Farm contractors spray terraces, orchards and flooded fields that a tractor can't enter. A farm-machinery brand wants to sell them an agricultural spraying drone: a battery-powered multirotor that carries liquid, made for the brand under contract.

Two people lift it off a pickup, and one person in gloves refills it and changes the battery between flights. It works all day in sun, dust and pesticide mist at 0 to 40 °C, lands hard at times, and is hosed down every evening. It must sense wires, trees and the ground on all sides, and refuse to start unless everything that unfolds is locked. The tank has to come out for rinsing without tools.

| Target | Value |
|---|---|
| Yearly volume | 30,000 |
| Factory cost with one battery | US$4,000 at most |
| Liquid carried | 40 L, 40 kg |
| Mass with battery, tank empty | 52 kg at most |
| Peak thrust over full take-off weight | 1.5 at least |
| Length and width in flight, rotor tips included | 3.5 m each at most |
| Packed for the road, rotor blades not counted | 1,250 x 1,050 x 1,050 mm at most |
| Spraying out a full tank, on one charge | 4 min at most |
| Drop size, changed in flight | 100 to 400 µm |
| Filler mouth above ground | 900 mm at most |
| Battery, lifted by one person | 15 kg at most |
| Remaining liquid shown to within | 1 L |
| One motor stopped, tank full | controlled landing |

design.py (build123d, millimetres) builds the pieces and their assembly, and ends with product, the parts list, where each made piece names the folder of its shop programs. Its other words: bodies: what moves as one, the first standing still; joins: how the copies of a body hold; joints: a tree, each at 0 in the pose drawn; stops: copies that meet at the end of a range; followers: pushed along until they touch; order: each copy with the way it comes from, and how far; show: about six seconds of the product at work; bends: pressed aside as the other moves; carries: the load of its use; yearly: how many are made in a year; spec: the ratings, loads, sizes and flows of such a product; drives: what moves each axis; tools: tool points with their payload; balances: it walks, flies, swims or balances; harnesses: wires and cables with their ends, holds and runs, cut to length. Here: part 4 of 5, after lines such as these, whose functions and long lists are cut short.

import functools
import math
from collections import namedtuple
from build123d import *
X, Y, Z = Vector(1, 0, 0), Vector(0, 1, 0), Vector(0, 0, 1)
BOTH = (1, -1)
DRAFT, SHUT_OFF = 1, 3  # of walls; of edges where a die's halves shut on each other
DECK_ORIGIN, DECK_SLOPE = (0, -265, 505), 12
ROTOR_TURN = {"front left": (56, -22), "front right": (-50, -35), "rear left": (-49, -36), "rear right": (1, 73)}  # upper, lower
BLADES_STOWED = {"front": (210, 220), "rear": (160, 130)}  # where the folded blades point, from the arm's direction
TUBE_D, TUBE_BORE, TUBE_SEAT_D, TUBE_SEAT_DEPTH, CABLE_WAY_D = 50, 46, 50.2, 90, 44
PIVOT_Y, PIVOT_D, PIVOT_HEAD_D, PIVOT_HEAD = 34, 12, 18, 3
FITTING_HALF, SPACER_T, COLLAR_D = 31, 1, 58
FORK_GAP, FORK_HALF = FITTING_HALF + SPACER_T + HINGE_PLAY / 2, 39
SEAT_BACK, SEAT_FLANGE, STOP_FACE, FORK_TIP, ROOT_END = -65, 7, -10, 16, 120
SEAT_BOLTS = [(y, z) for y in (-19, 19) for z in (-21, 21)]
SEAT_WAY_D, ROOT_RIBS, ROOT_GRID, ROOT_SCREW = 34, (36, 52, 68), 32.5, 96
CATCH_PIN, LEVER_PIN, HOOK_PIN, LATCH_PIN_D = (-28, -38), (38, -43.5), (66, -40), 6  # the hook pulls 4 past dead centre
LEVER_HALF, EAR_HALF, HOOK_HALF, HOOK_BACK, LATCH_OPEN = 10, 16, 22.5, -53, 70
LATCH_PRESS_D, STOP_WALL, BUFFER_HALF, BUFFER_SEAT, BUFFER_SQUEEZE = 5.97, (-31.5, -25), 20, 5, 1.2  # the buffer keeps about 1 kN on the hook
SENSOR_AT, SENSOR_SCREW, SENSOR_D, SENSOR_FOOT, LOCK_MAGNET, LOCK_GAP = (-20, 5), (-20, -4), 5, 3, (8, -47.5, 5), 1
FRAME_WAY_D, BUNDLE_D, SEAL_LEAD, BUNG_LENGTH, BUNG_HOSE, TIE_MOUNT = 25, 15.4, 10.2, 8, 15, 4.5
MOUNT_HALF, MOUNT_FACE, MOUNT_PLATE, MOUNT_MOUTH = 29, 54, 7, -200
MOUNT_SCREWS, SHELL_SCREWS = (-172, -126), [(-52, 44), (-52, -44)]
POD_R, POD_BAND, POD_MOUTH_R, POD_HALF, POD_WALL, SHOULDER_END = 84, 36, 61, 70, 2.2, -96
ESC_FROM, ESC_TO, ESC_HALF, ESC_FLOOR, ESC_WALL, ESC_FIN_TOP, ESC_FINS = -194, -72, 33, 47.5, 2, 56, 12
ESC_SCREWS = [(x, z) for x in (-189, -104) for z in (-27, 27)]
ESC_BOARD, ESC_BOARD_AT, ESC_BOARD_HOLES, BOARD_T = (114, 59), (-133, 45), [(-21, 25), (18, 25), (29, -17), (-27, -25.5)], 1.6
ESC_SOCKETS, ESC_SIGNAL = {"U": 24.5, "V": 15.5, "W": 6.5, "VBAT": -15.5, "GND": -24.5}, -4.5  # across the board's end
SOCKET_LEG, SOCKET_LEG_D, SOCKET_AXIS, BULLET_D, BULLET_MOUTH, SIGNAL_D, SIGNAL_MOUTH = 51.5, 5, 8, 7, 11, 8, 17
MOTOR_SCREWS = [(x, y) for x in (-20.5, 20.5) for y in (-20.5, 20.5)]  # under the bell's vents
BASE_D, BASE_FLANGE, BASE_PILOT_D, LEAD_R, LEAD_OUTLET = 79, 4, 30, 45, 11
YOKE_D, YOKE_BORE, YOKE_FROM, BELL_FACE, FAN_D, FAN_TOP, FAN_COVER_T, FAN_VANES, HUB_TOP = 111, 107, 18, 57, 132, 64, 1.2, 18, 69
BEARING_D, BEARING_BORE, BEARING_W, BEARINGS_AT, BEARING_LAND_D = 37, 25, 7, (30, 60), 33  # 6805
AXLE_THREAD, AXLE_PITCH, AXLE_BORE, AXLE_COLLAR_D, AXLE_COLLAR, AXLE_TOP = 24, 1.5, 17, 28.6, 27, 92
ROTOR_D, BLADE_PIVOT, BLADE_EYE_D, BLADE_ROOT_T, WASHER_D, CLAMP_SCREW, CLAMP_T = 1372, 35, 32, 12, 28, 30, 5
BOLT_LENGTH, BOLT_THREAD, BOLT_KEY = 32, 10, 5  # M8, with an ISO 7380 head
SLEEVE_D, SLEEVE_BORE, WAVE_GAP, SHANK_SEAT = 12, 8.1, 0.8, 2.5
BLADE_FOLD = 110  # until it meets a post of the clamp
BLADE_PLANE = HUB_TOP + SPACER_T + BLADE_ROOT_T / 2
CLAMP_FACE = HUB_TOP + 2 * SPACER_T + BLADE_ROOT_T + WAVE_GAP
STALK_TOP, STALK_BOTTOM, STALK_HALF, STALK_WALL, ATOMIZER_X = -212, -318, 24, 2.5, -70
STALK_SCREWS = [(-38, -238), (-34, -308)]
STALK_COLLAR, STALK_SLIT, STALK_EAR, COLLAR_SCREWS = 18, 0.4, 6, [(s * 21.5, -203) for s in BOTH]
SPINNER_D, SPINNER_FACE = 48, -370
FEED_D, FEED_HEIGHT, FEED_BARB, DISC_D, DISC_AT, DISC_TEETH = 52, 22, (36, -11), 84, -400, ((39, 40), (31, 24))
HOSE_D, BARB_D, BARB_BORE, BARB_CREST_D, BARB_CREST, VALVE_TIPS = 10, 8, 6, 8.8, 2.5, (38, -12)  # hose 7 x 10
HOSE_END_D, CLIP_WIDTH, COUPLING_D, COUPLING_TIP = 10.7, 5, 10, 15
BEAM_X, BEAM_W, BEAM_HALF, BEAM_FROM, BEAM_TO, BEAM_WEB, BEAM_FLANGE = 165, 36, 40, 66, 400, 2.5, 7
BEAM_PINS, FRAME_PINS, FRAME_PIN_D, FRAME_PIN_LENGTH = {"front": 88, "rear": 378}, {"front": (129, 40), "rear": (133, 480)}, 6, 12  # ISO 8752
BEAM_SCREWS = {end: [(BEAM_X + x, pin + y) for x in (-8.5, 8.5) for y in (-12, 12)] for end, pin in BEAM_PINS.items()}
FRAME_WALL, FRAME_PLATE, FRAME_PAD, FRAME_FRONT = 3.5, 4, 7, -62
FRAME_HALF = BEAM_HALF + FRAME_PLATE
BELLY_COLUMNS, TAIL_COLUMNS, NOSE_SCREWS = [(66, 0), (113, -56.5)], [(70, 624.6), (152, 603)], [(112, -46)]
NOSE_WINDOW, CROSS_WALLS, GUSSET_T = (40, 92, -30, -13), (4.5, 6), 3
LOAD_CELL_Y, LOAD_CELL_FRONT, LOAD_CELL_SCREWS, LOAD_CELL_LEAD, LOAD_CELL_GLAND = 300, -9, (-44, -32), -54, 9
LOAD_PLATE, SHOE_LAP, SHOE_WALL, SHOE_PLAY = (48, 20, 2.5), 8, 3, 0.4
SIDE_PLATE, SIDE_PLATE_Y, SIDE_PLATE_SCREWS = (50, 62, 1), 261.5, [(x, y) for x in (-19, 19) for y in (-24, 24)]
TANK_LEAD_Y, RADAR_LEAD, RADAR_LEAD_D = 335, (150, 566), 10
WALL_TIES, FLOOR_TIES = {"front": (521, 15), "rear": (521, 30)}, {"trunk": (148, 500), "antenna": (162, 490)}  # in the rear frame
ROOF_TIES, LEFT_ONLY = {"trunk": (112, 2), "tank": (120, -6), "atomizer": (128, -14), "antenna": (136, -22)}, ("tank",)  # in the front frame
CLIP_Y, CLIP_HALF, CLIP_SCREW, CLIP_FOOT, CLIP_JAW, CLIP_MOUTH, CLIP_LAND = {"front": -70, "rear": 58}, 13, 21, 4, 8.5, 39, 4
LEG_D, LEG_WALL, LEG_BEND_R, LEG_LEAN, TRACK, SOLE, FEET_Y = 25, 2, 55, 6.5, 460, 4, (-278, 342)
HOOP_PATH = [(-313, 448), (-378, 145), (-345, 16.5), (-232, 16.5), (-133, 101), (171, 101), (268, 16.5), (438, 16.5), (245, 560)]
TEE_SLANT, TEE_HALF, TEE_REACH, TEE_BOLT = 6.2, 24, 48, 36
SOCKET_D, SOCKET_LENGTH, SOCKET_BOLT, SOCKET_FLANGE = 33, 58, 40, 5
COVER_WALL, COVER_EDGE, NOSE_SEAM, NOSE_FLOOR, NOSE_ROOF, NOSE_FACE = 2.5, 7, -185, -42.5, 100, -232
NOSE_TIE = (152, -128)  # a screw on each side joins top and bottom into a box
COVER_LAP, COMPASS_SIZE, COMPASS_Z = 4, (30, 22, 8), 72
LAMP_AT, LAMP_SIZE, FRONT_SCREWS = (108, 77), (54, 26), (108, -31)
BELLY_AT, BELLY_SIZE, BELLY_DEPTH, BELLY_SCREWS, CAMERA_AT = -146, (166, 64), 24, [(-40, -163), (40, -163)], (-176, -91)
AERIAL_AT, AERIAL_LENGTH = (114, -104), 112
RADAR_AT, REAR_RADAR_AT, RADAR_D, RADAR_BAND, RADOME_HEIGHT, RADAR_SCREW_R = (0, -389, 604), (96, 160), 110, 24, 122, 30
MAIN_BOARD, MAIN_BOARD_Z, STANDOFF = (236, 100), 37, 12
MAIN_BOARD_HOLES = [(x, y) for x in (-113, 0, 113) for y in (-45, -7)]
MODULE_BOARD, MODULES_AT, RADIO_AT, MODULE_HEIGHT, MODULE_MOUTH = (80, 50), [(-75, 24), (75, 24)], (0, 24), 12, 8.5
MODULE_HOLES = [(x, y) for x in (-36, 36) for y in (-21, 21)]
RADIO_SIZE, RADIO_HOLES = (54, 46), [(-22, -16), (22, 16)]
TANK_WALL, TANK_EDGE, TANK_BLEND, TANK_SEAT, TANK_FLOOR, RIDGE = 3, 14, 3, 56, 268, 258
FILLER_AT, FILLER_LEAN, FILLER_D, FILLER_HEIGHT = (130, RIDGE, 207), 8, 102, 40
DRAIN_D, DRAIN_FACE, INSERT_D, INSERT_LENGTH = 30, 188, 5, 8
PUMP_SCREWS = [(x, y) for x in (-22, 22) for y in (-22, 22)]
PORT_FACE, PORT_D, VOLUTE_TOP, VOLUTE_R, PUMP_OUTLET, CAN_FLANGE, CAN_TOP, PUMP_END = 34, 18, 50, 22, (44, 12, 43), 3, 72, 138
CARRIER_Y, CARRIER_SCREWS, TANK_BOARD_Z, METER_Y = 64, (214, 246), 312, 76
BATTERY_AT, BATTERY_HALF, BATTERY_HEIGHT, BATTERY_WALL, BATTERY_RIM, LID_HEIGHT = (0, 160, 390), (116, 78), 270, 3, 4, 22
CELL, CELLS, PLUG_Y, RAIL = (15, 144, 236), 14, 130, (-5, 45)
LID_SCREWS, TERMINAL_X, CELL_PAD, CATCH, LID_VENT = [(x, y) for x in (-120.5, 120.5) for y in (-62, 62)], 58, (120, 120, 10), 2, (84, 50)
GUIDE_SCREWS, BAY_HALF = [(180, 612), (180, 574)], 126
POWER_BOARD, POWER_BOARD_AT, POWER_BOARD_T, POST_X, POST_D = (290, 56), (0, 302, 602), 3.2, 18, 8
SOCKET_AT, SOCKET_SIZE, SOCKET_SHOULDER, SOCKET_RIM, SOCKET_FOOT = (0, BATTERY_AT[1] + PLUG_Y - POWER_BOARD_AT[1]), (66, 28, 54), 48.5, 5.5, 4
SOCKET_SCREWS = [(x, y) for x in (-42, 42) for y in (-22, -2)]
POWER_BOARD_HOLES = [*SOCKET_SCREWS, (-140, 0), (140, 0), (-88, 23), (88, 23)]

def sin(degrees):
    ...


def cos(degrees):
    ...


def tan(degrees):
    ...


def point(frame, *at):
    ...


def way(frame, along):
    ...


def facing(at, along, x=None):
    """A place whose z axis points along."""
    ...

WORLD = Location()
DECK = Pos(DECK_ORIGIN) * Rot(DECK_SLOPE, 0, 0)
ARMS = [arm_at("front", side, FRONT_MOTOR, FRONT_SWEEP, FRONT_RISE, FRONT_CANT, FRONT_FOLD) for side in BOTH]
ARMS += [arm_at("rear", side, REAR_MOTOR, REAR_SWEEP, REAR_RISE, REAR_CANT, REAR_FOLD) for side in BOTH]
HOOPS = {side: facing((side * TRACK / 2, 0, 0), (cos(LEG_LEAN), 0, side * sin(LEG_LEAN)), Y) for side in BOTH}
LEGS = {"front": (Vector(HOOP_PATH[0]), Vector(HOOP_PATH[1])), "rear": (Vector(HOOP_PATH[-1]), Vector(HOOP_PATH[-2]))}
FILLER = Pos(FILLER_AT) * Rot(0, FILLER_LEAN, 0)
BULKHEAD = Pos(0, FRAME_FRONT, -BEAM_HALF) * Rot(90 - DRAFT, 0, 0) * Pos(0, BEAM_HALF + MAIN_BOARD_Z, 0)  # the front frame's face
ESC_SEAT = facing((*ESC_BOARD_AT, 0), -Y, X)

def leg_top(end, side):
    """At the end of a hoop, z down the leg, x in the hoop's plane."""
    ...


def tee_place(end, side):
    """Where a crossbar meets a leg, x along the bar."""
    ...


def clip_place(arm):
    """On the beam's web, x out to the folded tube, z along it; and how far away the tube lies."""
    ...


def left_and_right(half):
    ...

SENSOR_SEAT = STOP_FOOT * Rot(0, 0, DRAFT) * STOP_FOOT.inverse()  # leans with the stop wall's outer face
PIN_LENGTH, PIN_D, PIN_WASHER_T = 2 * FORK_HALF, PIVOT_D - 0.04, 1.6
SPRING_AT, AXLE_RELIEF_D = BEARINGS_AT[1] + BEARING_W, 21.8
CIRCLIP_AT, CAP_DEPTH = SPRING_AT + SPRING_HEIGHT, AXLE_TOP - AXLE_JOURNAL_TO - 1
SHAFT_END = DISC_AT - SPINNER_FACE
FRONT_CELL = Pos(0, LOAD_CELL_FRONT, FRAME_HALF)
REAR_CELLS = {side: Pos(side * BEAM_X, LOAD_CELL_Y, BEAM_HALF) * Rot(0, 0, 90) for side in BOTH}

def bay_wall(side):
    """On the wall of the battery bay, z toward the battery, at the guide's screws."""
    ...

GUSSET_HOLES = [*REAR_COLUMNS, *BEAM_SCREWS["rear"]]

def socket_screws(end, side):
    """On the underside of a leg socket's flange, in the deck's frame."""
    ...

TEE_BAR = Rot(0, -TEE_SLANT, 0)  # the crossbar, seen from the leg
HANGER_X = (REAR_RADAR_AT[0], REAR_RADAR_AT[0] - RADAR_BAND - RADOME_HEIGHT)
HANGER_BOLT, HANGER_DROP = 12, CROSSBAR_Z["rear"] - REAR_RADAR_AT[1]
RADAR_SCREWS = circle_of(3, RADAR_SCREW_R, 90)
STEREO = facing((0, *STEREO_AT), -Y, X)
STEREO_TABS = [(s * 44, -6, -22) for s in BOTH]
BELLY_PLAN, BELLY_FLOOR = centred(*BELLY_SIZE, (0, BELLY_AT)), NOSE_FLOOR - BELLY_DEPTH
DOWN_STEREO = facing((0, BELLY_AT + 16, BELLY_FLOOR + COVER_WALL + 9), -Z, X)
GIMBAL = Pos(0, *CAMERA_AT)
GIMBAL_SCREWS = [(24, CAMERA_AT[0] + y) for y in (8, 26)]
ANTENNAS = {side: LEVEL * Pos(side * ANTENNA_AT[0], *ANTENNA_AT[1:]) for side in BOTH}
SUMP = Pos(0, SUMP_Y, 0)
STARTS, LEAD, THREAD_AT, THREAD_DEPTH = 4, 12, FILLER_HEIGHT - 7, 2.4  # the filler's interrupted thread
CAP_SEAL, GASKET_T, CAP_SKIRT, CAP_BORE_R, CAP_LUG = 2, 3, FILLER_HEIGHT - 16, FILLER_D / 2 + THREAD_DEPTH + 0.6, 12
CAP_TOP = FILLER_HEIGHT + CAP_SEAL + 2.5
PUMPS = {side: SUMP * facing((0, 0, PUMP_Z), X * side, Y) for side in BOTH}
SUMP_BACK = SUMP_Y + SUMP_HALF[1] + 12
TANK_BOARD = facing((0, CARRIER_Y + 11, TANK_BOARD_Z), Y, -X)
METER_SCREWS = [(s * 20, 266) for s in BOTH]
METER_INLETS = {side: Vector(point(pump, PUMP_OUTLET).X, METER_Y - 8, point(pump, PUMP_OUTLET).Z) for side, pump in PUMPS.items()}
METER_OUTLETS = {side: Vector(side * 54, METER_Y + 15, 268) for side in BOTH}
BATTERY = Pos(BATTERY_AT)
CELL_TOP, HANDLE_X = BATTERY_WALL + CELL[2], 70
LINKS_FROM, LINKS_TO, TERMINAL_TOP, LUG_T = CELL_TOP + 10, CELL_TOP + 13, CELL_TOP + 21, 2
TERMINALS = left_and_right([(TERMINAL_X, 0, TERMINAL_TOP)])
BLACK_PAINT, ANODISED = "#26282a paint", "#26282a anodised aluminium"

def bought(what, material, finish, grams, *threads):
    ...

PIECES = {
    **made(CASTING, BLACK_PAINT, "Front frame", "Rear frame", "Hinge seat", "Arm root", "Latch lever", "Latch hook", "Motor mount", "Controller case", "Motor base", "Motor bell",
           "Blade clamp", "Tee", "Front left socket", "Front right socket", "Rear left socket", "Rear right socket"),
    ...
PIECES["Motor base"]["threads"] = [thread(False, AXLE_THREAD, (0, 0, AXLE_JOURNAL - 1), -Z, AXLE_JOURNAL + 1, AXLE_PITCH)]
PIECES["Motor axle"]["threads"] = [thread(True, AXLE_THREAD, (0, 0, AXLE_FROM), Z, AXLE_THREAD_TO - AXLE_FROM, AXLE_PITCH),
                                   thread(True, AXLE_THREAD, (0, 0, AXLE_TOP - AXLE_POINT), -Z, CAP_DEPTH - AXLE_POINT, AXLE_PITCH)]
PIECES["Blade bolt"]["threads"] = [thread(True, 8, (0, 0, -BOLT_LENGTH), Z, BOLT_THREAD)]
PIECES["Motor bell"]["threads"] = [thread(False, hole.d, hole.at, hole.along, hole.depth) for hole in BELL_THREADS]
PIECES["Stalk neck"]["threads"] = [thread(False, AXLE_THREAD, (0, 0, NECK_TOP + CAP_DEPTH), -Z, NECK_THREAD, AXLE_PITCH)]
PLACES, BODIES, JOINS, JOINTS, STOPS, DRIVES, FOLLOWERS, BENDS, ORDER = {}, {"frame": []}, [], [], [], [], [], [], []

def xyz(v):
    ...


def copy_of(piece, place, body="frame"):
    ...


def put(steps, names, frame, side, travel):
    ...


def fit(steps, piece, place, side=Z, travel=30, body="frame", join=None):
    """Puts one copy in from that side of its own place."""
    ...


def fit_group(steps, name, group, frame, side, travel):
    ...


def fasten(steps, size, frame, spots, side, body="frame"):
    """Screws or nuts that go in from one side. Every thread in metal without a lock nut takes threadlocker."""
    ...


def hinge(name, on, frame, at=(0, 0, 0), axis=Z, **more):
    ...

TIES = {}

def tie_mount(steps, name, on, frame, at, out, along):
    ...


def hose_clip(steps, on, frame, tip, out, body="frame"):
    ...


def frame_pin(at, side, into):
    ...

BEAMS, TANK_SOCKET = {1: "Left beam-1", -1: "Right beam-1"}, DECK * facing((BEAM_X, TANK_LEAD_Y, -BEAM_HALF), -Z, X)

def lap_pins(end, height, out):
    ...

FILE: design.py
def centre_frame():
    fit(ORDER, "Front frame", DECK)
    for side, name in zip(BOTH, ("Left beam", "Right beam")):
        fit(ORDER, name, DECK * Pos(side * BEAM_X, 0, 0), Y, 60)
    fasten(ORDER, "ISO7380 M5x12", DECK, [(x, y, FRAME_HALF) for x, y in left_and_right(BEAM_SCREWS["front"])], Z)
    fit(ORDER, "Rear frame", DECK, Y, 60)
    fasten(ORDER, "ISO7380 M5x12", DECK, [(x, y, -FRAME_HALF) for x, y in left_and_right(BEAM_SCREWS["rear"])], -Z)
    for side, beam in BEAMS.items():
        for y, face in zip(BEAM_PINS.values(), BOTH):
            frame_pin((side * BEAM_X, y, face * FRAME_HALF), Z * face, beam)
        plate = DECK * facing((side * (BEAM_X + BEAM_W / 2), SIDE_PLATE_Y, 0), X * side, Y)
        fit(ORDER, "Side plate", plate)
        fasten(ORDER, "ISO7380 M3x5", plate, [(x, y, SIDE_PLATE[2]) for x, y in SIDE_PLATE_SCREWS], Z)
    fit(ORDER, "Tank socket", TANK_SOCKET, Z, 12)
    fit(ORDER, "Lead grommet", DECK * Pos(*RADAR_LEAD, FRAME_PLATE / 2 - FRAME_HALF), Z, 12, join=("Rear frame-1", "snap"))
    for arm in ARMS:
        seat = fit(ORDER, "Hinge seat", arm.hinge, X)
        fasten(ORDER, "ISO4762 M6x22", arm.hinge, [(SEAT_BACK + SEAT_FLANGE, y, z) for y, z in SEAT_BOLTS], X)
        fasten(ORDER, "ISO10511 M6", arm.hinge, [(SEAT_BACK - FRAME_PAD, y, z) for y, z in SEAT_BOLTS], -X)
        fit(ORDER, "Cable seal", arm.hinge * facing((SEAT_BACK - FRAME_PAD / 2, 0, 0), X, Z), Z, 20, join=(f"{arm.end.capitalize()} frame-1", "snap"))
        fit(ORDER, "Lock sensor", arm.hinge * SENSOR_SEAT, -Y, 10)
        fasten(ORDER, "ISO7380 M3x8", arm.hinge * SENSOR_SEAT, [(SENSOR_SCREW[0], STOP_WALL[0] - SENSOR_FOOT, SENSOR_SCREW[1])], -Y)
        fit(ORDER, "Latch buffer", arm.hinge, X, join=(seat, "glue"))
        fit(ORDER, "Catch pin", arm.hinge * Pos(*CATCH_PIN, -40), Z * arm.flip, 82, join=(seat, "press"))
        clip = clip_place(arm)[0]
        fit(ORDER, f"{arm.end.capitalize()} arm clip", clip, X)
        fasten(ORDER, "ISO7380 M4x8", clip, [(CLIP_FOOT, s * CLIP_SCREW, 0) for s in BOTH], X)
    for piece, cell in (("Front load cell", FRONT_CELL), *(("Rear load cell", cell) for cell in REAR_CELLS.values())):
        fit(ORDER, piece, DECK * cell)
        fasten(ORDER, "ISO7380 M4x16", DECK * cell, [(x, 0, 8) for x in LOAD_CELL_SCREWS], Z)
    for side, name in zip(BOTH, ("Left battery guide", "Right battery guide")):
        fit(ORDER, name, BATTERY, X * -side)
        for spot in bay_wall(side):
            fasten(ORDER, "ISO7380 M4x10", DECK * spot, [(0, 0, 3)], Z)
    for side in BOTH:
        for end, (y, z) in WALL_TIES.items():
            wall = BAY_HALF + FRAME_WALL + (BEAM_HALF - z) * tan(DRAFT)
            tie_mount(ORDER, ("arm", end, side), "Rear frame-1", DECK, (side * wall, y, z), (side * cos(DRAFT), 0, sin(DRAFT)), Y)
        tie_mount(ORDER, ("hose", side), "Rear frame-1", DECK, (side * 179, 378, -FRAME_HALF), -Z, Vector(side, 1.5))
        for name, (x, y) in FLOOR_TIES.items():
            if side > 0 or name not in LEFT_ONLY:
                tie_mount(ORDER, (name, "rear", side), "Rear frame-1", DECK, (side * x, y, -BEAM_HALF), Z, Y)
        for name, (x, y) in ROOF_TIES.items():
            if side > 0 or name not in LEFT_ONLY:
                tie_mount(ORDER, (name, "front", side), "Front frame-1", DECK, (side * x, y, BEAM_HALF), -Z, Vector(side, 1.4))
    group, seat = [], Pos(POWER_BOARD_AT)
    board = fit(group, "Power board", seat)
    fit(group, "Battery socket", seat * Pos(*SOCKET_AT, POWER_BOARD_T), join=(board, "solder"))
    fit_group(ORDER, "power board", group, DECK, Z, 90)
    fasten(ORDER, "ISO7380 M3x8", seat, [(*at, POWER_BOARD_T) for at in POWER_BOARD_HOLES if at not in SOCKET_SCREWS], Z)
    fasten(ORDER, "ISO7380 M3x12", seat, [(*at, POWER_BOARD_T + SOCKET_FOOT) for at in SOCKET_SCREWS], Z)


DISTRIBUTION = BULKHEAD * Pos(0, 0, STANDOFF)
MODULES = dict(zip(("Avionics board", "Spray board"), (DISTRIBUTION * Pos(x, y, BOARD_T + STANDOFF) for x, y in MODULES_AT)))
RADIO = DISTRIBUTION * Pos(*RADIO_AT, BOARD_T)
COMPASS = DECK * facing((0, NOSE_FACE + COVER_WALL, COMPASS_Z), Y, X)  # 150 from the nearest converter


def nose_boards():
    put(ORDER, [copy_of("Standoff", DECK * BULKHEAD * Pos(x, y)) for x, y in MAIN_BOARD_HOLES], DECK * BULKHEAD, Z, 10)
    group, board = [], DECK * DISTRIBUTION
    fit(group, "Distribution board", board)
    for piece, module in MODULES.items():
        module = DECK * module
        put(group, [copy_of("Damper" if piece == "Avionics board" else "Standoff", module * Pos(x, y, -STANDOFF)) for x, y in MODULE_HOLES], module, Z, 10)
        fasten(group, "ISO4032 M3", module, [(x, y, -STANDOFF - BOARD_T) for x, y in MODULE_HOLES], -Z)
        fit(group, piece, module)
        fit(group, "Module cover", module * Pos(0, 0, BOARD_T))
        fasten(group, "ISO7380 M3x20", module, [(x, y, BOARD_T + MODULE_HEIGHT) for x, y in MODULE_HOLES], Z)
    fit(group, "Radio module", DECK * RADIO)
    fasten(group, "ISO7380 M3x8", DECK * RADIO, [(x, y, -BOARD_T) for x, y in RADIO_HOLES], -Z)
    fit_group(ORDER, "nose boards", group, board, Z, 40)
    fasten(ORDER, "ISO7380 M3x8", board, [(x, y, BOARD_T) for x, y in MAIN_BOARD_HOLES], Z)


def pod_half(arm, level):
    """The frame of the upper (1) or lower (-1) motor and of its controller."""
    return arm.pod * Rot(90 - 90 * level, 0, 0)


def rotor_name(arm, level):
    return f"{arm.name} {'upper' if level > 0 else 'lower'} rotor"


def rotor_hand(arm, level):
    """1: counter-clockwise, seen from above."""
    return level * arm.side * (-1 if arm.end == "front" else 1)


def controller(steps, arm, level, body):
    group, half = [], pod_half(arm, level)
    case, parts = fit(group, "Controller case", half, body=body), []
    fit(group, "Thermal pad", half, -Y, body=body, join=(case, "glue"))
    board = fit(parts, "Controller board", half * ESC_SEAT, body=body)
    sockets = [copy_of(piece, half * ESC_SEAT * Pos(SOCKET_LEG, y), body) for piece, y in [("Signal socket", ESC_SIGNAL), *(("Bullet socket", y) for y in ESC_SOCKETS.values())]]
    put(parts, sockets, half * ESC_SEAT, Z, 10)
    JOINS.extend([socket, board, "solder"] for socket in sockets)
    fit(parts, "Controller seal", half, X, 15, body, (case, "glue"))
    fit_group(group, rotor_name(arm, level) + " board", parts, half, -Y, 30)
    fasten(group, "ISO7380 M3x6", half * ESC_SEAT, [(x, y, BOARD_T) for x, y in ESC_BOARD_HOLES], Z, body)
    light = half * Pos(ESC_FROM, MOUNT_HALF, 0) * Rot(0, 0, -DRAFT) * facing((0, 10.3, 0), -X, Y)
    fit(group, "Red light" if arm.end == "front" else "Green light", light, body=body, join=(case, "glue"))
    fit_group(steps, rotor_name(arm, level) + " controller", group, half, Y, 30)
    fasten(steps, "ISO7380 M3x25", half, [(x, ESC_FLOOR + ESC_WALL, z) for x, z in ESC_SCREWS], Y, body)


def motor(steps, arm, level, body):
    rotor, foot = rotor_name(arm, level), pod_half(arm, level) * Pos(0, 0, MOUNT_FACE)
    hand = rotor_hand(arm, level)
    spin = foot * Rot(0, 0, level * ROTOR_TURN[arm.name][level < 0])
    base = fit(steps, "Motor base", foot, body=body)
    fasten(steps, "ISO4762 M5x12", foot, [(x, y, BASE_FLANGE) for x, y in MOTOR_SCREWS], Z, body)
    axle = fit(steps, "Motor axle", foot, Z, 30, body)
    stator = fit(steps, "Motor stator", foot, Z, 85, body, (base, "glue"))
    group = []
    bell = fit(group, "Motor bell", spin, body=rotor)
    for z, side in zip(BEARINGS_AT, (-Z, Z)):
        outer = copy_of("Bearing outer ring", foot * Pos(0, 0, z), rotor)
        put(group, [outer, copy_of("Bearing inner ring", foot * Pos(0, 0, z), body)], foot, side, 20)
        JOINS.append([outer, bell, "press"])
        if z == BEARINGS_AT[0]:
            fit(group, "Bearing sleeve", foot, Z, 40, body)
    yoke = fit(group, "Motor yoke", spin, -Z, 35, rotor, (bell, "glue"))
    magnets = fit(group, "Motor magnets", spin, -Z, 45, rotor, (yoke, "glue"))
    fit_group(steps, rotor + " bell", group, foot, Z, 80)
    fit(steps, "Bearing spring", foot * Pos(0, 0, SPRING_AT), body=body)  # the inner rings slide on the axle, so it preloads both bearings
    fit(steps, "Circlip", foot * Pos(0, 0, CIRCLIP_AT), body=body, join=(axle, "snap"))
    if arm.end == "front" or level > 0:
        fit(steps, "Axle cap", foot * Pos(0, 0, AXLE_TOP), Z, 16, body)
    fit(steps, "Fan cover", spin * Pos(0, 0, FAN_TOP), Z, 40, rotor)
    for k, turn in enumerate((0, 180), 1):
        name, pivot = f"{rotor} blade {k}", spin * Rot(0, 0, turn) * Pos(BLADE_PIVOT, 0, 0)
        sleeve = fit(steps, "Blade sleeve", pivot, body=rotor)
        washer = fit(steps, "Blade washer", pivot * Pos(0, 0, HUB_TOP), body=rotor, join=(sleeve, "press"))
        vane = fit(steps, "Blade CCW" if hand > 0 else "Blade CW", pivot * Pos(0, 0, BLADE_PLANE) * Rot(90 - 90 * level, 0, 0), Z * level, 30, name)
        fit(steps, "Blade washer", pivot * Pos(0, 0, CLAMP_FACE - WAVE_GAP - SPACER_T), body=rotor, join=(sleeve, "press"))
        fit(steps, "Wave washer", pivot * Pos(0, 0, CLAMP_FACE - WAVE_GAP), body=rotor)
        hinge(name, rotor, pivot, (0, 0, BLADE_PLANE), Z * level, range=[-BLADE_FOLD, BLADE_FOLD], holds_by=[washer, vane])
    fit(steps, "Blade clamp", spin, Z, 35, rotor)
    fasten(steps, "ISO7380 M5x35", spin, [(0, s * CLAMP_SCREW, CLAMP_FACE + CLAMP_T) for s in BOTH], Z, rotor)
    put(steps, [copy_of("Blade bolt", spin * Pos(s * BLADE_PIVOT, 0, CLAMP_FACE + CLAMP_T), rotor) for s in BOTH], spin, Z, BOLT_LENGTH + 1)
    hinge(rotor, body, foot, axis=Z * (level * hand))
    DRIVES.append({"joint": rotor, "by": [stator, magnets], "rated": 11, "peak": 18, "speed": 2500 * 6})  # unloaded; with blades the pack gives 2200 rpm


def atomizer(steps, arm, body):
    name, face = f"{arm.name} atomizer", arm.pod * Pos(ATOMIZER_X, 0, SPINNER_FACE)
    neck = fit(steps, "Stalk neck", arm.pod, -Z, 20, body)
    fit(steps, "Stalk shell", arm.pod, -Y, body=body, join=(neck, "clamp"))
    valve = fit(steps, "Valve", arm.pod * Pos(0, 0, STALK_BOTTOM), Y, body=body)
    for tip, out in zip(VALVE_TIPS, (Z, -Z)):
        hose_clip(steps, valve, arm.pod, (0, 0, STALK_BOTTOM + tip), out, body)
    group, case, rotor = [], copy_of("Atomizer motor", face, body), copy_of("Atomizer rotor", face, name)
    put(group, [case, rotor], face, Z, 0)
    hose_clip(group, fit(group, "Feed ring", face, -Z, 40, body), face, (FEED_BARB[0], 0, FEED_BARB[1]), X, body)
    fasten(group, "ISO7380 M3x8", face, [(0, s * 15, -2.5) for s in BOTH], -Z, body)
    fit(group, "Atomizer disc", face * Pos(0, 0, SHAFT_END), -Z, 20, name)
    fasten(group, "ISO4762 M3x8", face, [(0, 0, SHAFT_END - 2.5)], -Z, name)
    fit_group(steps, name, group, face, Y, 50)
    fit(steps, "Stalk cover", arm.pod, Y, body=body, join=(neck, "clamp"))
    for size, side in (("ISO7380 M4x20", 1), ("ISO10511 M4", -1)):
        fasten(steps, size, arm.pod, [(x, side * STALK_EAR, z) for x, z in COLLAR_SCREWS], Y * side, body)
    fasten(steps, "TAPPING 2.9x13", arm.pod, [(x, STALK_WALL, z) for x, z in STALK_SCREWS], Y, body)
    hinge(name, body, face, axis=-Z)
    DRIVES.append({"joint": name, "by": [case, rotor], "rated": 0.2, "peak": 0.4, "speed": 12000 * 6})


def stowed(arm):
    """The latch open, and each pair of blades laid together and turned clear of the body."""
    pose = {f"{arm.name} latch": LATCH_OPEN}
    for level in BOTH:
        rotor, turn = rotor_name(arm, level), 90 + arm.side * BLADES_STOWED[arm.end][level < 0] - ROTOR_TURN[arm.name][level < 0]
        pose |= {rotor: rotor_hand(arm, level) * turn, f"{rotor} blade 1": -88, f"{rotor} blade 2": 88}
    return pose


def whole_arm(number, arm):
    steps, body, latch, hook = [], f"{arm.name} arm", f"{arm.name} latch", f"{arm.name} hook"
    tube = fit(steps, f"{arm.name.capitalize()} tube", arm.hinge, body=body)
    keeper = fit(steps, "Latch keeper", arm.hinge, -X, 110, body, (tube, "glue"))
    root = fit(steps, "Arm root", arm.hinge, -X, 100, body, (tube, "glue"))
    for side in BOTH:
        fit(steps, "Hinge bush", arm.hinge * facing((0, PIVOT_Y, side * FITTING_HALF), Z * side), Z, 20, body, (root, "press"))
    fit(steps, "Cable bung", arm.pod * facing((MOUNT_MOUTH + TUBE_SEAT_DEPTH, 0, 0), X, Z), body=body, join=(tube, "press"))
    mount = fit(steps, "Motor mount", arm.pod, X, 100, body, (tube, "glue"))
    if arm.end == "rear":
        steps.append({"put": [copy_of("Edge bush", pod_half(arm, -1) * Pos(0, 0, MOUNT_FACE), body)], "path": [xyz(way(arm.pod, v)) for v in (Z * 15, Y * 55)]})
        JOINS.append([*steps[-1]["put"], mount, "press"])
    for side in BOTH:
        fasten(steps, "ISO7380 M5x8", arm.hinge, [(ROOT_SCREW, 0, side * FITTING_HALF)], Z * side, body)
        fasten(steps, "ISO7380 M5x8", arm.pod, [(x, 0, side * FITTING_HALF) for x in MOUNT_SCREWS], Z * side, body)
    lever = fit(steps, "Latch lever", arm.hinge, -Y, body=latch)
    fit(steps, "Lever pin", arm.hinge * Pos(*LEVER_PIN, -EAR_HALF), Z, 50, body, (root, "press"))
    for level in BOTH:
        controller(steps, arm, level, body)
        motor(steps, arm, level, body)
    if arm.end == "rear":
        atomizer(steps, arm, body)
    fit_group(ORDER, body, steps, arm.hinge, X, 40)
    pin = arm.hinge * facing((0, PIVOT_Y, arm.flip * FORK_HALF), Z * arm.flip)
    fit(ORDER, "Hinge pin", pin, Z, 82)
    fit(ORDER, "Pin washer", pin * facing((0, 0, -2 * FORK_HALF), -Z), Z, 10)
    fasten(ORDER, "ISO7380 M6x12", pin, [(0, 0, -2 * FORK_HALF - PIN_WASHER_T)], -Z)
    group = []
    link = fit(group, "Latch hook", arm.hinge, body=hook)
    fit(group, "Lock magnet", arm.hinge * facing(LOCK_MAGNET, -Y), -Z, 10, hook, (link, "glue"))
    ORDER.extend([{"group": hook, "steps": group}, {"put": ["@" + hook], "path": [xyz(way(arm.hinge, v)) for v in (X * -1.5, Y * -22)]}])
    fit(ORDER, "Hook pin", arm.hinge * Pos(*HOOK_PIN, -HOOK_HALF), Z, 60, hook, (link, "press"))
    for level in BOTH:
        fit(ORDER, "Pod shell", pod_half(arm, level), Y, 70, body)
        fasten(ORDER, "ISO7380 M4x10", pod_half(arm, level), [(x, MOUNT_HALF + POD_WALL, z) for x, z in SHELL_SCREWS], Y, body)
    front = ARMS[arm.side < 0]  # folds first, under the rear arm
    first = stowed(arm) if arm is front else {**stowed(arm), **stowed(front), f"{front.name} arm": front.fold}
    hinge(body, "frame", arm.hinge, (0, PIVOT_Y, 0), range=[0, arm.fold], holds_by=[link, f"Catch pin-{number}"], after=first)
    hinge(latch, body, arm.hinge, (*LEVER_PIN, 0), -Z, range=[0, LATCH_OPEN], holds_by=[lever, keeper])
    hinge(hook, latch, arm.hinge, (*HOOK_PIN, 0), range=[0, LATCH_OPEN], holds_by="hand")
    FOLLOWERS.append({"joint": hook, "between": [link, f"Catch pin-{number}"], "pushed": True})
    clip = f"{arm.end.capitalize()} arm clip-{2 - number % 2}"
    STOPS.extend([{"joint": body, "at": 0, "between": [root, f"Hinge seat-{number}"]}, {"joint": body, "at": arm.fold, "between": [tube, clip]}, {"joint": latch, "at": 0, "between": [lever, root]}])
    BENDS.extend([[clip, tube], [keeper, lever]])


def cross_bolt(steps, length, frame, at, side, half):
    fasten(steps, f"ISO7380 M4x{length}", frame, [Vector(at) + side * half], side)
    fasten(steps, "ISO10511 M4", frame, [Vector(at) - side * half], -side)


def radar(steps, name, place):
    group = []
    unit = fit(group, "Radar", place)
    fit(group, "Radome", place * Pos(0, 0, RADAR_BAND), Z, 125, join=(unit, "glue"))
    fit_group(steps, name, group, place, Z, 20)


REAR_RADAR = facing((REAR_RADAR_AT[0], tee_place("rear", 1).position.Y, REAR_RADAR_AT[1]), -X, -Y)


def landing_gear():
    gear = []
    fit(gear, "Rear crossbar", Pos(0, *tuple(tee_place("rear", 1).position)[1:]))
    for piece, x, side in zip(("Radar hanger", "Radar stay"), HANGER_X, BOTH):
        place = facing((x, REAR_RADAR.position.Y, REAR_RADAR_AT[1]), X * side, Y * side)
        fit(gear, piece, place, Z, 150)
        cross_bolt(gear, 30, place, (0, HANGER_DROP, HANGER_BOLT), X * side, 11.92)
        if side > 0:
            radar(gear, "rear radar", REAR_RADAR)
            fasten(gear, "ISO7380 M4x10", place, [(x, y, 3) for x, y in RADAR_SCREWS], Z)
    for side, hand in zip(BOTH, ("left", "right")):
        group = []
        hoop = fit(group, "Landing hoop", HOOPS[side])
        for y in FEET_Y:
            fit(group, "Foot", facing(point(HOOPS[side], y, HOOP_PATH[2][1], 0), -Y, X), -Y, 40, join=(hoop, "glue"))
        for end in LEGS:
            tee, leg = tee_place(end, side) * TEE_BAR.inverse(), leg_top(end, side)
            put(group, [copy_of("Tee", tee)], leg, -Z, 400)
            cross_bolt(group, 40, tee, (0, 0, 0), Y * side, 16.5)
            fit(group, f"{end.capitalize()} {hand} socket", leg, -Z, 70)
            cross_bolt(group, 40, leg, (0, 0, SOCKET_BOLT), -X, SOCKET_D / 2 + 0.22)
        fit_group(gear, f"{hand} hoop", group, WORLD, X * side, 45)
        if side > 0:
            fit(gear, "Front crossbar", Pos(0, *tuple(tee_place("front", 1).position)[1:]), -X, 45)
        for end in LEGS:
            cross_bolt(gear, 30, tee_place(end, side), (TEE_BOLT, 0, 0), Y * side, 12)
    fit_group(ORDER, "landing gear", gear, DECK, -Z, 60)
    for end in LEGS:
        spots = [at for side in BOTH for at in socket_screws(end, side)]
        fasten(ORDER, "ISO4762 M5x14", DECK, spots, -Z)
    lap_pins("front", -BEAM_HALF - SOCKET_FLANGE, -Z)


def covers():
    for side in BOTH:
        gusset = DECK * Pos(0, 0, BEAM_HALF + GUSSET_T * (side < 0)) * Rot(0, 90 - 90 * side, 0)
        fit(ORDER, "Gusset", gusset, Z * side)
    fasten(ORDER, "ISO7380 M5x12", DECK, [(x, y, BEAM_HALF + GUSSET_T) for x, y in left_and_right(GUSSET_HOLES)], Z)
    lap_pins("rear", BEAM_HALF + GUSSET_T, Z)
    fit(ORDER, "Tail bottom", DECK, -Z, 100)
    fasten(ORDER, "ISO7380 M4x10", DECK, [(x, y, -FRAME_HALF - COVER_WALL) for x, y in left_and_right(TAIL_COLUMNS)], -Z)
    landing_gear()
    fit(ORDER, "Socket gasket", Pos(POWER_BOARD_AT) * Pos(*SOCKET_AT, POWER_BOARD_T + SOCKET_SHOULDER), join=("Battery socket-1", "glue"))
    group = []
    fit(group, "Tail top", DECK)
    for seat in ANTENNAS.values():
        fit(group, "Satellite antenna", DECK * seat)
        fasten(group, "ISO4035 M8", DECK * seat, [(0, 0, -COVER_WALL)], -Z)
    fit_group(ORDER, "tail top", group, WORLD, Z, 50)
    fasten(ORDER, "ISO7380 M4x10", DECK, [(x, y, BEAM_HALF + COVER_WALL) for x, y in left_and_right(TAIL_COLUMNS)], Z)

    pan, gimbal = [], DECK * GIMBAL
    level = gimbal * Rot(-DECK_SLOPE, 0, 0)
    fit(pan, "Camera bracket", DECK)
    fit(pan, "Ground camera", DECK * DOWN_STEREO, -Z, 35)
    stator, rotor = copy_of("Gimbal stator", gimbal), copy_of("Gimbal rotor", level, "camera tilt")
    put(pan, [stator, rotor], gimbal, -Z, 20)
    fasten(pan, "ISO7380 M3x8", DECK * DOWN_STEREO, [(s * 33, 0, 9 + COVER_WALL) for s in BOTH], Z)
    fasten(pan, "ISO7380 M3x8", DECK, [(x, y, BELLY_FLOOR + COVER_WALL) for x, y in GIMBAL_SCREWS], Z)
    fit(pan, "Pilot camera", level, -X, 15, "camera tilt", (rotor, "glue"))
    hinge("camera tilt", "frame", gimbal, axis=X, range=[-30, 90])
    DRIVES.append({"joint": "camera tilt", "by": [stator, rotor], "rated": 0.02, "peak": 0.04, "speed": 100})
    group = []
    fit(group, "Nose bottom", DECK)
    fit_group(group, "camera pan", pan, DECK, -Z, 30)
    fasten(group, "TAPPING 2.9x9.5", DECK, [(x, y, NOSE_FLOOR - COVER_WALL) for x, y in BELLY_SCREWS], -Z)
    for x, y in left_and_right([AERIAL_AT]):
        fit(group, "Aerial", DECK * Pos(x, y, NOSE_FLOOR), -Z)
        fasten(group, "ISO4035 M8", DECK, [(x, y, -BEAM_HALF)], Z)
    fit_group(ORDER, "nose bottom", group, DECK, -Y, 220)
    fasten(ORDER, "ISO7380 M4x10", DECK, [(x, y, NOSE_FLOOR) for x, y in left_and_right(BELLY_COLUMNS)], -Z)

    group = []
    fit(group, "Nose top", DECK)
    group.append({"put": [copy_of("Stereo camera", DECK * STEREO)], "path": [xyz(way(DECK, v)) for v in ((0, 9, 0), (0, 0, -90))]})
    fasten(group, "TAPPING 2.9x9.5", DECK * STEREO, [(x, y - 2, z) for x, y, z in STEREO_TABS], -Y)
    radar(group, "front radar", Pos(RADAR_AT))
    fasten(group, "ISO7380 M4x10", Pos(RADAR_AT), [(x, y, -COVER_WALL) for x, y in RADAR_SCREWS], -Z)
    fit_group(ORDER, "nose top", group, DECK, Z, 70)
    fasten(ORDER, "ISO7380 M4x10", DECK, [(x, y, FRAME_HALF + COVER_WALL) for x, y in left_and_right(NOSE_SCREWS)], Z)
    fasten(ORDER, "TAPPING 3.9x13", DECK, [(x, y, FRAME_HALF + COVER_WALL) for x, y in left_and_right([NOSE_TIE])], Z)

    group = []
    cover = fit(group, "Front cover", DECK)
    for side in BOTH:
        seat = DECK * facing((side * LAMP_AT[0], NOSE_FACE, LAMP_AT[1]), -Y, X)
        lamp = fit(group, "Lamp", seat, join=(cover, "glue"))
        for x in (-12, 12):
            fit(group, "Lamp lens", seat * Pos(x, 0, 0), join=(lamp, "glue"))
    fit(group, "Compass", COMPASS, join=(cover, "glue"))
    fit_group(ORDER, "front cover", group, DECK, -Y, 50)
    fasten(ORDER, "TAPPING 2.9x13", DECK, [(s * FRONT_SCREWS[0], NOSE_SEAM + 0.7 - COVER_WALL, FRONT_SCREWS[1]) for s in BOTH], -Y)


PIECES |= {"Lamp": bought("twin LED spot lamp 12 V 4 W", "aluminium", BLACK_PAINT, 30), "Lamp lens": bought("LED collimator lens 15 mm", "acrylic", "#f4f4f4 plastic", 1)}


TANK_WAY_OUT = [(0, SHOE_LAP + 0.5, 0), (0, 0, 10), (0, -SHOE_LAP - 0.5, 0), (0, 0, 510)]


def spray_tank():
    steps, filler = [], DECK * FILLER
    tank = fit(steps, "Tank", DECK)
    for side in BOTH:
        fit(steps, "Tank shoe", DECK * Pos(side * BEAM_X, LOAD_CELL_Y + LOAD_PLATE[0] / 2, TANK_SEAT), -Z, join=(tank, "weld"))
    sump, drain = fit(steps, "Sump", WORLD, -Z, join=(tank, "weld")), SUMP * Pos(0, 0, DRAIN_FACE)  # by hot plate
    strainer = []
    fit(strainer, "Strainer", drain)
    fit(strainer, "Drain seal", drain * Pos(0, 0, -0.8), Z, 90)
    fit_group(steps, "strainer", strainer, drain, -Z, 90)
    for hand, pump in zip(("left", "right"), PUMPS.values()):
        name = f"{hand} pump"
        for x, y in PUMP_SCREWS:
            fit(steps, "Insert", pump * Pos(x, y, PORT_FACE), Z, 10, join=(sump, "press"))  # hot
        fit(steps, "Port seal", pump * Pos(0, 0, PORT_FACE - 0.8))
        hose_clip(steps, fit(steps, "Pump volute", pump), pump, PUMP_OUTLET, X)
        fit(steps, "Pump seal", pump * Pos(0, 0, VOLUTE_TOP - 0.8))
        can = []
        impeller = fit(can, "Impeller", pump, body=name)
        fit(can, "Inner magnet", pump, Z, 20, name, (impeller, "glue"))
        fit(can, "Pump can", pump)
        fit(can, "Pump spindle", pump, -Z, 40)
        fit_group(steps, name + " can", can, pump, Z, 30)
        drive, case, rotor = [], copy_of("Pump motor", pump), copy_of("Pump rotor", pump, name)
        put(drive, [case, rotor], pump, Z, 0)
        fit(drive, "Outer magnet", pump, -Z, 40, name, (rotor, "glue"))
        fit_group(steps, name + " drive", drive, pump, Z, 30)
        fasten(steps, "ISO7380 M4x30", pump, [(x, y, VOLUTE_TOP + CAN_FLANGE + 4) for x, y in PUMP_SCREWS], Z)
        hinge(name, "frame", pump, axis=-Z)
        DRIVES.append({"joint": name, "by": [case, rotor], "rated": 0.048, "peak": 0.14, "speed": 9000 * 6})
    fit(steps, "Board carrier", WORLD, Y)
    fasten(steps, "TAPPING 3.9x13", WORLD, [(0, SUMP_BACK + 3, z) for z in CARRIER_SCREWS], Y)
    meter = fit(steps, "Flow meter", WORLD, Y)
    for side in BOTH:
        hose_clip(steps, meter, WORLD, METER_INLETS[side], -Y)
    fasten(steps, "TAPPING 3.9x13", WORLD, [(x, CARRIER_Y + 7, z) for x, z in METER_SCREWS], Y)
    fit(steps, "Module seal", TANK_BOARD * Pos(0, 0, BOARD_T))
    fit(steps, "Pump board", TANK_BOARD)
    cover = fit(steps, "Module cover", TANK_BOARD * Pos(0, 0, BOARD_T))
    fasten(steps, "TAPPING 2.9x22", TANK_BOARD, [(x, y, BOARD_T + MODULE_HEIGHT) for x, y in MODULE_HOLES], Z)
    tie_mount(steps, "tank", cover, TANK_BOARD, (-31, 0, BOARD_T + MODULE_HEIGHT), Z, Y)
    group, name, opened = [], "tank cap", 180 / STARTS
    cap = fit(group, "Tank cap", filler, body=name)
    gasket = fit(group, "Cap gasket", filler * Pos(0, 0, FILLER_HEIGHT + CAP_SEAL - GASKET_T), -Z, 20, name, (cap, "press"))
    fit(group, "Vent valve", filler * Pos(0, 0, CAP_TOP + 13), body=name, join=(cap, "snap"))
    hinge(name, "frame", filler, (0, 0, THREAD_AT), type="screw", pitch=LEAD, range=[0, opened], comes_out=True, holds_by=[gasket, tank])
    turn = {"at": xyz(filler.position), "axis": xyz(way(filler, Z)), "angle": opened}
    steps += [{"group": name, "steps": group}, {"put": ["@" + name], "turn": turn, "from": turn["axis"], "travel": 25}]
    ORDER.extend([{"group": "tank", "steps": steps}, {"put": ["@tank"], "path": [xyz(way(DECK, v)) for v in TANK_WAY_OUT]}])
    for side in BOTH:
        coupling = fit(ORDER, "Hose coupling", Pos(METER_OUTLETS[side]), Z, 12, join=(meter, "snap"))
        hose_clip(ORDER, coupling, Pos(METER_OUTLETS[side]), (0, 0, COUPLING_TIP), Z)
    JOINS.extend([tank, cell, "rests"] for cell in ("Front load cell-1", "Rear load cell-1", "Rear load cell-2"))


def battery():
    steps, stack, lid = [], [], []
    case = fit(steps, "Battery case", BATTERY)
    cells = [fit(stack, "Cell", BATTERY * Pos((k - (CELLS - 1) / 2) * CELL[0], 0, BATTERY_WALL) * Rot(0, 0, 180 * k), X * (-1) ** k) for k in range(CELLS)]
    plate = fit(stack, "Bus plate", BATTERY, Z, 20)
    JOINS.extend([cell, plate, "weld"] for cell in cells)  # only the tabs are welded, cold, by ultrasound
    for side, cell in zip(BOTH, (cells[-1], cells[0])):
        fit(stack, "Cell pad", BATTERY * facing((side * (CELLS * CELL[0] / 2 - CELL_PAD[2] / 6), 0, CELL_TOP / 2), X * side, Y), join=(cell, "glue"))
    fit_group(steps, "cell stack", stack, BATTERY, Z, 280)
    JOINS.extend([cell, case, "glue"] for cell in cells)
    fit(steps, "Battery manager", BATTERY, Z, 50)
    fasten(steps, "ISO7380 M6x10", BATTERY, [(x, y, z + LUG_T) for x, y, z in TERMINALS], Z)
    top = fit(lid, "Battery lid", BATTERY)  # on a bead of sealant that is not drawn
    fit(lid, "Vent valve", BATTERY * Pos(*LID_VENT, BATTERY_HEIGHT + LID_HEIGHT - 0.5), join=(top, "snap"))
    fit(lid, "Battery handle", BATTERY * Pos(0, 0, BATTERY_HEIGHT + LID_HEIGHT))
    fasten(lid, "TAPPING 4.2x16", BATTERY, [(s * HANDLE_X, 0, BATTERY_HEIGHT + LID_HEIGHT - BATTERY_WALL) for s in BOTH], -Z)
    fit_group(steps, "battery lid", lid, BATTERY, Z, 40)
    fasten(steps, "TAPPING 3.9x13", BATTERY, [(x, y, BATTERY_HEIGHT - 3) for x, y in LID_SCREWS], -Z)
    fit_group(ORDER, "battery", steps, BATTERY, Z, 380)
    JOINS.extend([case, guide, "snap"] for guide in ("Left battery guide-1", "Right battery guide-1"))


centre_frame()
nose_boards()
for count, each in enumerate(ARMS, 1):
    whole_arm(count, each)
covers()
spray_tank()
battery()
JOINTS.sort(key=lambda joint: (joint["on"] != "frame", not joint["on"].endswith("arm")))

# ---------------------------------------------------------------- plugs of the boards

# Currents without end, at the motors' rated 11 N m (0.199 N m/A) and 1760 rpm; hovering with a full tank takes 34 and 46 A. The atomizers' is at 16 L/min.
PACK_VOLTS, FULL_VOLTS, ROTOR_AMPS, PHASE_AMPS, SPINNER_AMPS = 52.2, 58.8, 43, 55, 5.8
SPRAY_PINS, METER_PINS = "+24V +24V GND GND CANH CANL", "+5V GND FLOW1 FLOW2"
TRUNK_PINS, SIGNAL_PINS = "VAUX GND +5V +12V_1 CANH VAUX GND LOCK3 LOCK4 CANL", "CANH CANL PULSE RETURN CANH CANL"
THROTTLE_PINS = " ".join(["BUS0H BUS0L GND GND", *(f"PULSE{k}" for k in range(1, 9))])
Plug = namedtuple("Plug", "family at pins")


def bus_pins(k, video=False):
    """Each 12 V branch has its own fuse."""
    return f"+12V_{k} GND CANH CANL" + " VIDEOP VIDEON" * video


def lock_pins(k):
    return f"+5V_{k} GND LOCK{k}"


def arm_pins(k):
    """The rotors' bus goes out to an arm's upper controller and comes back from its lower one."""
    return f"BUS{k - 1}H BUS{k - 1}L PULSE{2 * k - 1} GND BUS{k}H BUS{k}L PULSE{2 * k} GND"


POWER_PLUGS = {"J2": (66, 18), "J3": (106, 17), "J4": (126, 17), "J5": (-126, 17), "J6": (86, 11), "J7": (-86, 11), "J8": (-66, 18),
               **{f"J{number}{k}": (arm.side * (x + 46 * (arm.end == "front")), -15) for number, arm in enumerate(ARMS, 1) for k, x in enumerate((55, 70, 83), 1)}}
NOSE_PLUGS = {"J1": Plug("Micro-Fit", (40, -39), TRUNK_PINS),
              "J2": Plug("PH", (79, -41), SPRAY_PINS.replace("+24V", "+24VT")),  # tank
              "J3": Plug("PH", (68, -25), SPRAY_PINS),  # spray module
              "J4": Plug("GH", (-75, -25), "+5VF GND CANH CANL"),  # avionics, on a converter of its own
              "J5": Plug("GH", (0, -25), bus_pins(5, video=True)),  # radio
              "J6": Plug("PH", (-35, -25), bus_pins(6)),  # front radar
              "J7": Plug("GH", (-20, -25), bus_pins(7)),  # stereo camera
              "J8": Plug("GH", (-14, -41), bus_pins(8)),  # ground camera
              "J9": Plug("GH", (14, -41), bus_pins(9, video=True)),  # gimbal
              **{f"J{k}": Plug("GH", (x, -25), f"+12V_{k} LAMP") for k, x in enumerate((110, -111), 10)},
              **{f"J{11 + k}": Plug("GH", (x, -41), lock_pins(k)) for k, x in enumerate((96, -96), 1)},
              **{f"J{13 + k}": Plug("GH", (x, -41), f"+3V3 GND CELL{k}P CELL{k}N GND") for k, x in enumerate((-40, 61, -74), 1)},  # load cells: the only five-pin plugs; the last pin earths the cell's body
              "J17": Plug("GH", (18, -25), bus_pins(17))}  # compass
SPRAY_PLUGS = {"J1": (-5, -20.5), "J2": (-20, -20.5), "J3": (22, -20.5)}
AVIONICS_PLUGS, SMA_MOUTH = {"J1": (0, -21.5), "J2": (19, -21.5), "J3": (-13, -25), "J4": (-26, -25)}, (0, -10.7, 5.7)


def channel_pins(k):
    return f"SPEED{k} TACHO{k} GND +24V VALVE{k}"


# Rails: through the power board the 52 V pack feeds each speed controller by a 60 A fuse, each atomizer by a 10 A fuse, and the distribution board by a 7 A fuse.
# That board makes 24 V for the spray board (valves, and the atomizers' speed signals) and the tank's pump board, 12 V for radars, cameras, radio and lamps,
# and 5 V twice: for the flight computer, and for the rest. Each 12 V branch and each arm lock has its own fuse.
# Buses, at 500 kbit/s with 120 ohm at both ends: one runs from the flight computer through the eight controllers in turn, the other from the power board through the nose to the tank.
# Drivers: a controller board for each rotor, a DRV10983 for each pump; atomizers and gimbal have their own. The pack's power button cuts all of them off.

HARNESSES, BUNG_X = [], MOUNT_MOUTH + TUBE_SEAT_DEPTH - BUNG_LENGTH / 2
COLOURS = {"GND": "black", "CANH": "yellow", "CANL": "green", "U": "blue", "V": "brown", "W": "grey", "VBAT": "red", "VAUX": "red", "VSPIN": "red", "VROTOR": "red"}


def harness(name, after, ends, runs, holds=None, **conductors):
    HARNESSES.append({"name": name, "after": after, "ends": ends, "holds": holds or {}, "runs": runs, **conductors})


def via(frame, *points, side=1):
    return [xyz(point(frame, side * x, y, z)) for x, y, z in points]


def plug(board, ref, **more):
    return {"board": board, "ref": ref, **more}


def nose_plug(ref):
    return plug("Distribution board-1", ref, keyed="by the length and the colours of its lead")


def power_plug(ref, **more):
    return plug("Power board-1", ref, keyed="by the length of its lead", **more)


def end_on(unit, frame, at, out, by="lead", row=X, **more):
    return {"on": unit, "by": by, "at": xyz(point(frame, at)), "out": xyz(way(frame, out)), "row": xyz(way(frame, row)), **more}


def gripped(by, frame, at, along):
    return {"by": by, "at": xyz(point(frame, at)), "along": xyz(way(frame, along))}


def taped(on, frame, at, along):
    return {**gripped("tape", frame, at, along), "on": on}


def tied(name, d):
    mount, place = TIES[name]
    return {"tie": mount, "at": xyz(point(place, 0, 0, TIE_MOUNT + d / 2)), "along": xyz(way(place, X))}


def over_window(x, d):
    """Behind the front frame's face, just before a lead turns into the nose."""
    return taped("Front frame-1", DECK * BULKHEAD, (x, 2 - MAIN_BOARD_Z, -CROSS_WALLS[0] - d / 2), Y)


def through_window(x, to):
    return via(DECK, (x, -66, -22), ((x + to) / 2, -94, -22))


def sleeved(*run):
    return {"via": list(run), "cover": "braid"}


def twisted(*run):
    return {"via": list(run), "cover": "twisted"}


def colour(net):
    return "red" if net[0] == "+" else COLOURS.get(net.rstrip("12345678"), "white")


def pin_to_pin(nets, a, b, size="AWG26", amps=()):
    return [[net, f"{a}.{k}", f"{b}.{k}", f"{size} silicone {colour(net)}", *amps[k - 1:k]] for k, net in enumerate(nets.split(), 1)]


def cable(kind, d, nets, a, b, first=1, amps=()):
    """first: its first pin at the end a."""
    return {"kind": kind, "d": d, "from": a, "to": b, "cores": [[net, str(first + k), str(k + 1), colour(net.split(">")[-1]), *amps[k:k + 1]] for k, net in enumerate(nets.split())]}


def along_beam(side, x, z):
    """From the rear frame to the front one."""
    return via(DECK, (BEAM_X + x, BEAM_TO, z), (BEAM_X + x, 230, z), (BEAM_X + x, BEAM_FROM + 10, z), side=side)


def bullets(half, rotor, *nets):
    """A row of bullet plugs in a controller's sockets."""
    rows, middle = [ESC_SOCKETS[net] for net in nets], len(ESC_SOCKETS) * (rotor - 1) + list(ESC_SOCKETS).index(nets[1]) + 1
    return end_on(f"Bullet socket-{middle}", half * ESC_SEAT, (SOCKET_LEG + BULLET_MOUTH, sum(rows) / len(rows), SOCKET_AXIS), X, "bullet", Y * math.copysign(1, rows[1] - rows[0]),
                  pitch=abs(rows[1] - rows[0]), amps=100, mm2=10)


def arm_harness(number, arm):
    """Laid in the arm on the bench, and plugged into the frame once the arm hangs on its pin."""
    side, rear, hung = arm.side, arm.end == "rear", {"after": f"Hinge pin-{number}"}
    ends, wires, cables = {}, [], []
    holds = {"tie": tied(("arm", arm.end, side), BUNDLE_D) | hung, "seal": gripped(f"Cable seal-{number}", arm.hinge, (SEAT_BACK - FRAME_PAD / 2, 0, 0), X) | hung,
             "bung": gripped(f"Cable bung-{number}", arm.pod, (BUNG_X, 0, 0), X)}
    slack = [(x, 15 * k, -8 * arm.flip) for x, k in zip(range(110, 531, 70), BOTH * 4)]  # drawn out as the arm folds
    runs = [sleeved("seal", 765, *via(arm.hinge, (-30, 4, 0), (30, 0, -6 * arm.flip), *slack), "bung")]
    if rear:
        runs.append(sleeved("seal", 130, *via(DECK, (180, 450, 12), (152, 470, 27), side=side), "tie"))
    else:
        runs.append(sleeved("seal", 580, *via(DECK, (160, 14, 4), side=side), *along_beam(side, -4, 2)[::-1], *via(DECK, (146, 455, 8), side=side), "tie"))
    for k, (name, lengths) in enumerate((("feed 1", (120, 155)), ("feed 2", (110, 145)), ("bus", (120, 150))), 1):
        ends[name], x = power_plug(f"J{number}{k}", **hung), abs(POWER_PLUGS[f"J{number}{k}"][0])
        runs.append(["tie", lengths[rear], *via(DECK, *([(128, 552, 32), (x + 14, 566, 48)] if rear else [(x + 8, 562, 36)]), side=side), name])
    for k, level in enumerate(BOTH, 1):
        half, rotor = pod_half(arm, level), 2 * number + k - 2
        stator, (high, low, pulse, _) = f"Motor stator-{rotor}", arm_pins(number).split()[4 * k - 4:4 * k]
        ends |= {f"supply {k}": bullets(half, rotor, "GND", "VBAT"),
                 f"signal {k}": end_on(f"Signal socket-{rotor}", half * ESC_SEAT, (SOCKET_LEG + SIGNAL_MOUTH, ESC_SIGNAL, SOCKET_AXIS), X, "M8 6", Y, keyed="by its side")}
        runs += [[f"supply {k}", 115, *via(half, (-42, 22, -20), (-56, 7, -12), (-80, 4, -4)), "bung"], [f"signal {k}", 160, *via(half, (-14, 22, -4), (-30, 5, 0), (-80, 4, 3)), "bung"]]
        wires += pin_to_pin(f"GND VROTOR{rotor}", f"feed {k}", f"supply {k}", "6 mm2", [ROTOR_AMPS] * 2)
        cables.append(cable("4x0.08 screened twisted-pair cable", 3.4, f"{high} {low} {pulse} GND", "bus", f"signal {k}", 4 * k - 3))
        harness(f"{rotor_name(arm, level)} phases", stator,
                {"plugs": bullets(half, rotor, "U", "V", "W"), "coils": end_on(stator, half, (0, LEAD_R, MOUNT_FACE + LEAD_OUTLET), -Z, pitch=7)},
                [["plugs", 94, *via(half, (-30, 40, 16), (-4, 46, 36)), "coils"]], wires=pin_to_pin("U V W", "plugs", "coils", "AWG8", [PHASE_AMPS] * 3))
    wires += [[net, f"signal 1.{pin}", f"signal 2.{pin}", f"AWG28 silicone {colour(net)}"] for pin, net in ((5, "CANH"), (6, "CANL"))]  # twisted
    if rear:
        unit, channel = number - 2, 5 - number
        ends |= {"spinner": end_on(f"Atomizer motor-{unit}", arm.pod, (ATOMIZER_X, 0, STALK_BOTTOM + 6), Z, "Nano-Fit 5"),
                 "spinner feed": power_plug(f"J{number + 3}", **hung),
                 "valve": end_on(f"Valve-{unit}", arm.pod, (-20, 0, STALK_BOTTOM + 30), Z, "JST PH 2", Y),
                 "spray": plug("Spray board-1", f"J{channel + 1}", keyed="by the length of its lead", **hung)}
        holds |= {"stalk": taped(f"Stalk shell-{unit}", arm.pod, (-20, STALK_WALL + 2.3 - STALK_HALF, -250), Vector(1, 0, 1.5)),
                  "roof": tied(("atomizer", "front", side), 3.6) | hung}
        nose = [210, *via(DECK, (76, -44, -20), (76, -80, -32), (96, -104, 0))] if side > 0 else [310, *via(DECK, (-74, -50, -28), (-56, -108, -28), (20, -124, -22), (52, -104, 14))]
        runs += [twisted("bung", 360, *via(arm.pod, (-50, 0, -4), (-10, 0, -32), (-6.5, 0, -80), (-5.5, 0, -200)), "stalk"),
                 ["stalk", 90, *via(arm.pod, (-54, -6, -278)), "spinner"], ["stalk", 48, "valve"],
                 twisted("tie", 150, *via(DECK, (134, 556, 34), (102, 584, 48), side=side), "spinner feed"),
                 twisted("seal", 515, *via(DECK, (180, 436, 12), side=side), *along_beam(side, 7, 18), "roof", *nose, "spray")]
        nets = channel_pins(channel).split()
        wires += pin_to_pin(" ".join(nets[:3]), "spray", "spinner")
        wires += [[net, f"spinner feed.{k}", f"spinner.{k + 3}", f"AWG20 silicone {colour(net)}", SPINNER_AMPS] for k, net in enumerate(("GND", f"VSPIN{unit}"), 1)]
        wires += [[nets[k + 2], f"spray.{k + 3}", f"valve.{k}", f"AWG24 silicone {colour(nets[k + 2])}", 0.17] for k in (1, 2)]
    harness(f"{arm.name} arm", f"@{arm.name} atomizer" if rear else f"Blade clamp-{2 * number}", ends, runs, holds, wires=wires, cables=cables)


def lock_lead(number, arm):
    side, holds = arm.side, {"seal": gripped(f"Cable seal-{number}", arm.hinge, (SEAT_BACK - FRAME_PAD / 2, 0, SEAL_LEAD), X)}
    if arm.end == "rear":
        holds["tape"], board = taped("Rear frame-1", DECK, (side * 160, 528, 1.2 - BEAM_HALF), Y), power_plug(f"J{number + 1}")
        run = [140, *via(DECK, (184, 456, -14), (158, 494, -34), side=side), "tape", 125, *via(DECK, (156, 572, -16), (136, 594, 2), side=side)]
    else:
        holds["tape"], board = over_window(side * 82, 2.3), nose_plug(f"J{number + 11}")
        run = [140, *via(DECK, (150, -4, 8), (96, -48, 20), side=side), "tape", 95, *through_window(side * 82, side * 96)]
    harness(f"{arm.name} lock", "@nose boards", {"sensor": end_on(f"Lock sensor-{number}", arm.hinge * SENSOR_SEAT, (SENSOR_AT[0], STOP_WALL[0] + 6, SENSOR_AT[1]), Y), "board": board},
            [twisted("sensor", 60, *via(arm.hinge, (-30, -17, 8), (-52, -6, 11)), "seal", *run, "board")], holds, wires=pin_to_pin(lock_pins(number), "board", "sensor", amps=(0.02, 0.02)))


def hose(name, after, start, end, run, holds=None):
    harness(name, after, {"in": start, "out": end}, [["in", *run, "out"]], holds, cables=[{"kind": "pink braided silicone hose", "d": HOSE_D, "from": "in", "to": "out"}])


def spray_line(unit, arm):
    side, hand, pump, number, with_tank = arm.side, arm.name.split()[1], PUMPS[arm.side], unit + 2, {"after": f"Hose clip-{10 + unit}"}
    hose(f"{hand} pump hose", "Flow meter-1", end_on(f"Pump volute-{unit}", pump, PUMP_OUTLET, X, "fitting", Z), end_on("Flow meter-1", WORLD, METER_INLETS[side], -Y, "fitting"), [28])
    hose(f"{hand} arm hose", f"@{arm.name} atomizer", end_on(f"Hose coupling-{unit}", WORLD, METER_OUTLETS[side] + Z * COUPLING_TIP, Z, "fitting", **with_tank),
         end_on(f"Valve-{unit}", arm.pod, (0, 0, STALK_BOTTOM + 38), Z, "fitting"),
         [376, *via(WORLD, (80, 88, 346), (150, 50, 430), (176, 30, 500), side=side), "tie",
          1005, *via(arm.hinge, (-40, 110, 40 * -arm.flip), (-42, 50, 4 * -arm.flip), (-20, 0, 10 * arm.flip), (40, -4, 13 * arm.flip), (300, 0, 14 * arm.flip)), "bung",
          395, *via(arm.pod, (-50, 0, 12), (-4, 0, -24), (3, 0, -80), (2.5, 0, -200))],
         {"tie": tied(("hose", side), HOSE_D) | with_tank, "bung": gripped(f"Cable bung-{number}", arm.pod, (BUNG_X, 0, BUNG_HOSE), X)})
    bend = -ATOMIZER_X - FEED_BARB[0]
    hose(f"{hand} atomizer hose", f"Stalk cover-{unit}", end_on(f"Valve-{unit}", arm.pod, (0, 0, STALK_BOTTOM - 12), -Z, "fitting"),
         end_on(f"Feed ring-{unit}", arm.pod, (-bend, 0, SPINNER_FACE + FEED_BARB[1]), X, "fitting", Z),
         [73, *via(arm.pod, *((bend * (cos(turn) - 1), 0, SPINNER_FACE + FEED_BARB[1] + bend * (1 - sin(turn))) for turn in (15, 45, 75)))])
    tank_lead(f"{hand} pump", end_on(f"Pump motor-{unit}", pump, (24, 0, 120), X, row=Z), f"J{unit + 1}", "3x0.22 cable", f"U{unit} V{unit} W{unit}", [1.7] * 3,
              [150, *via(WORLD, (104, 50, 246), (70, 66, 262), (36, 74, 264), side=side)])
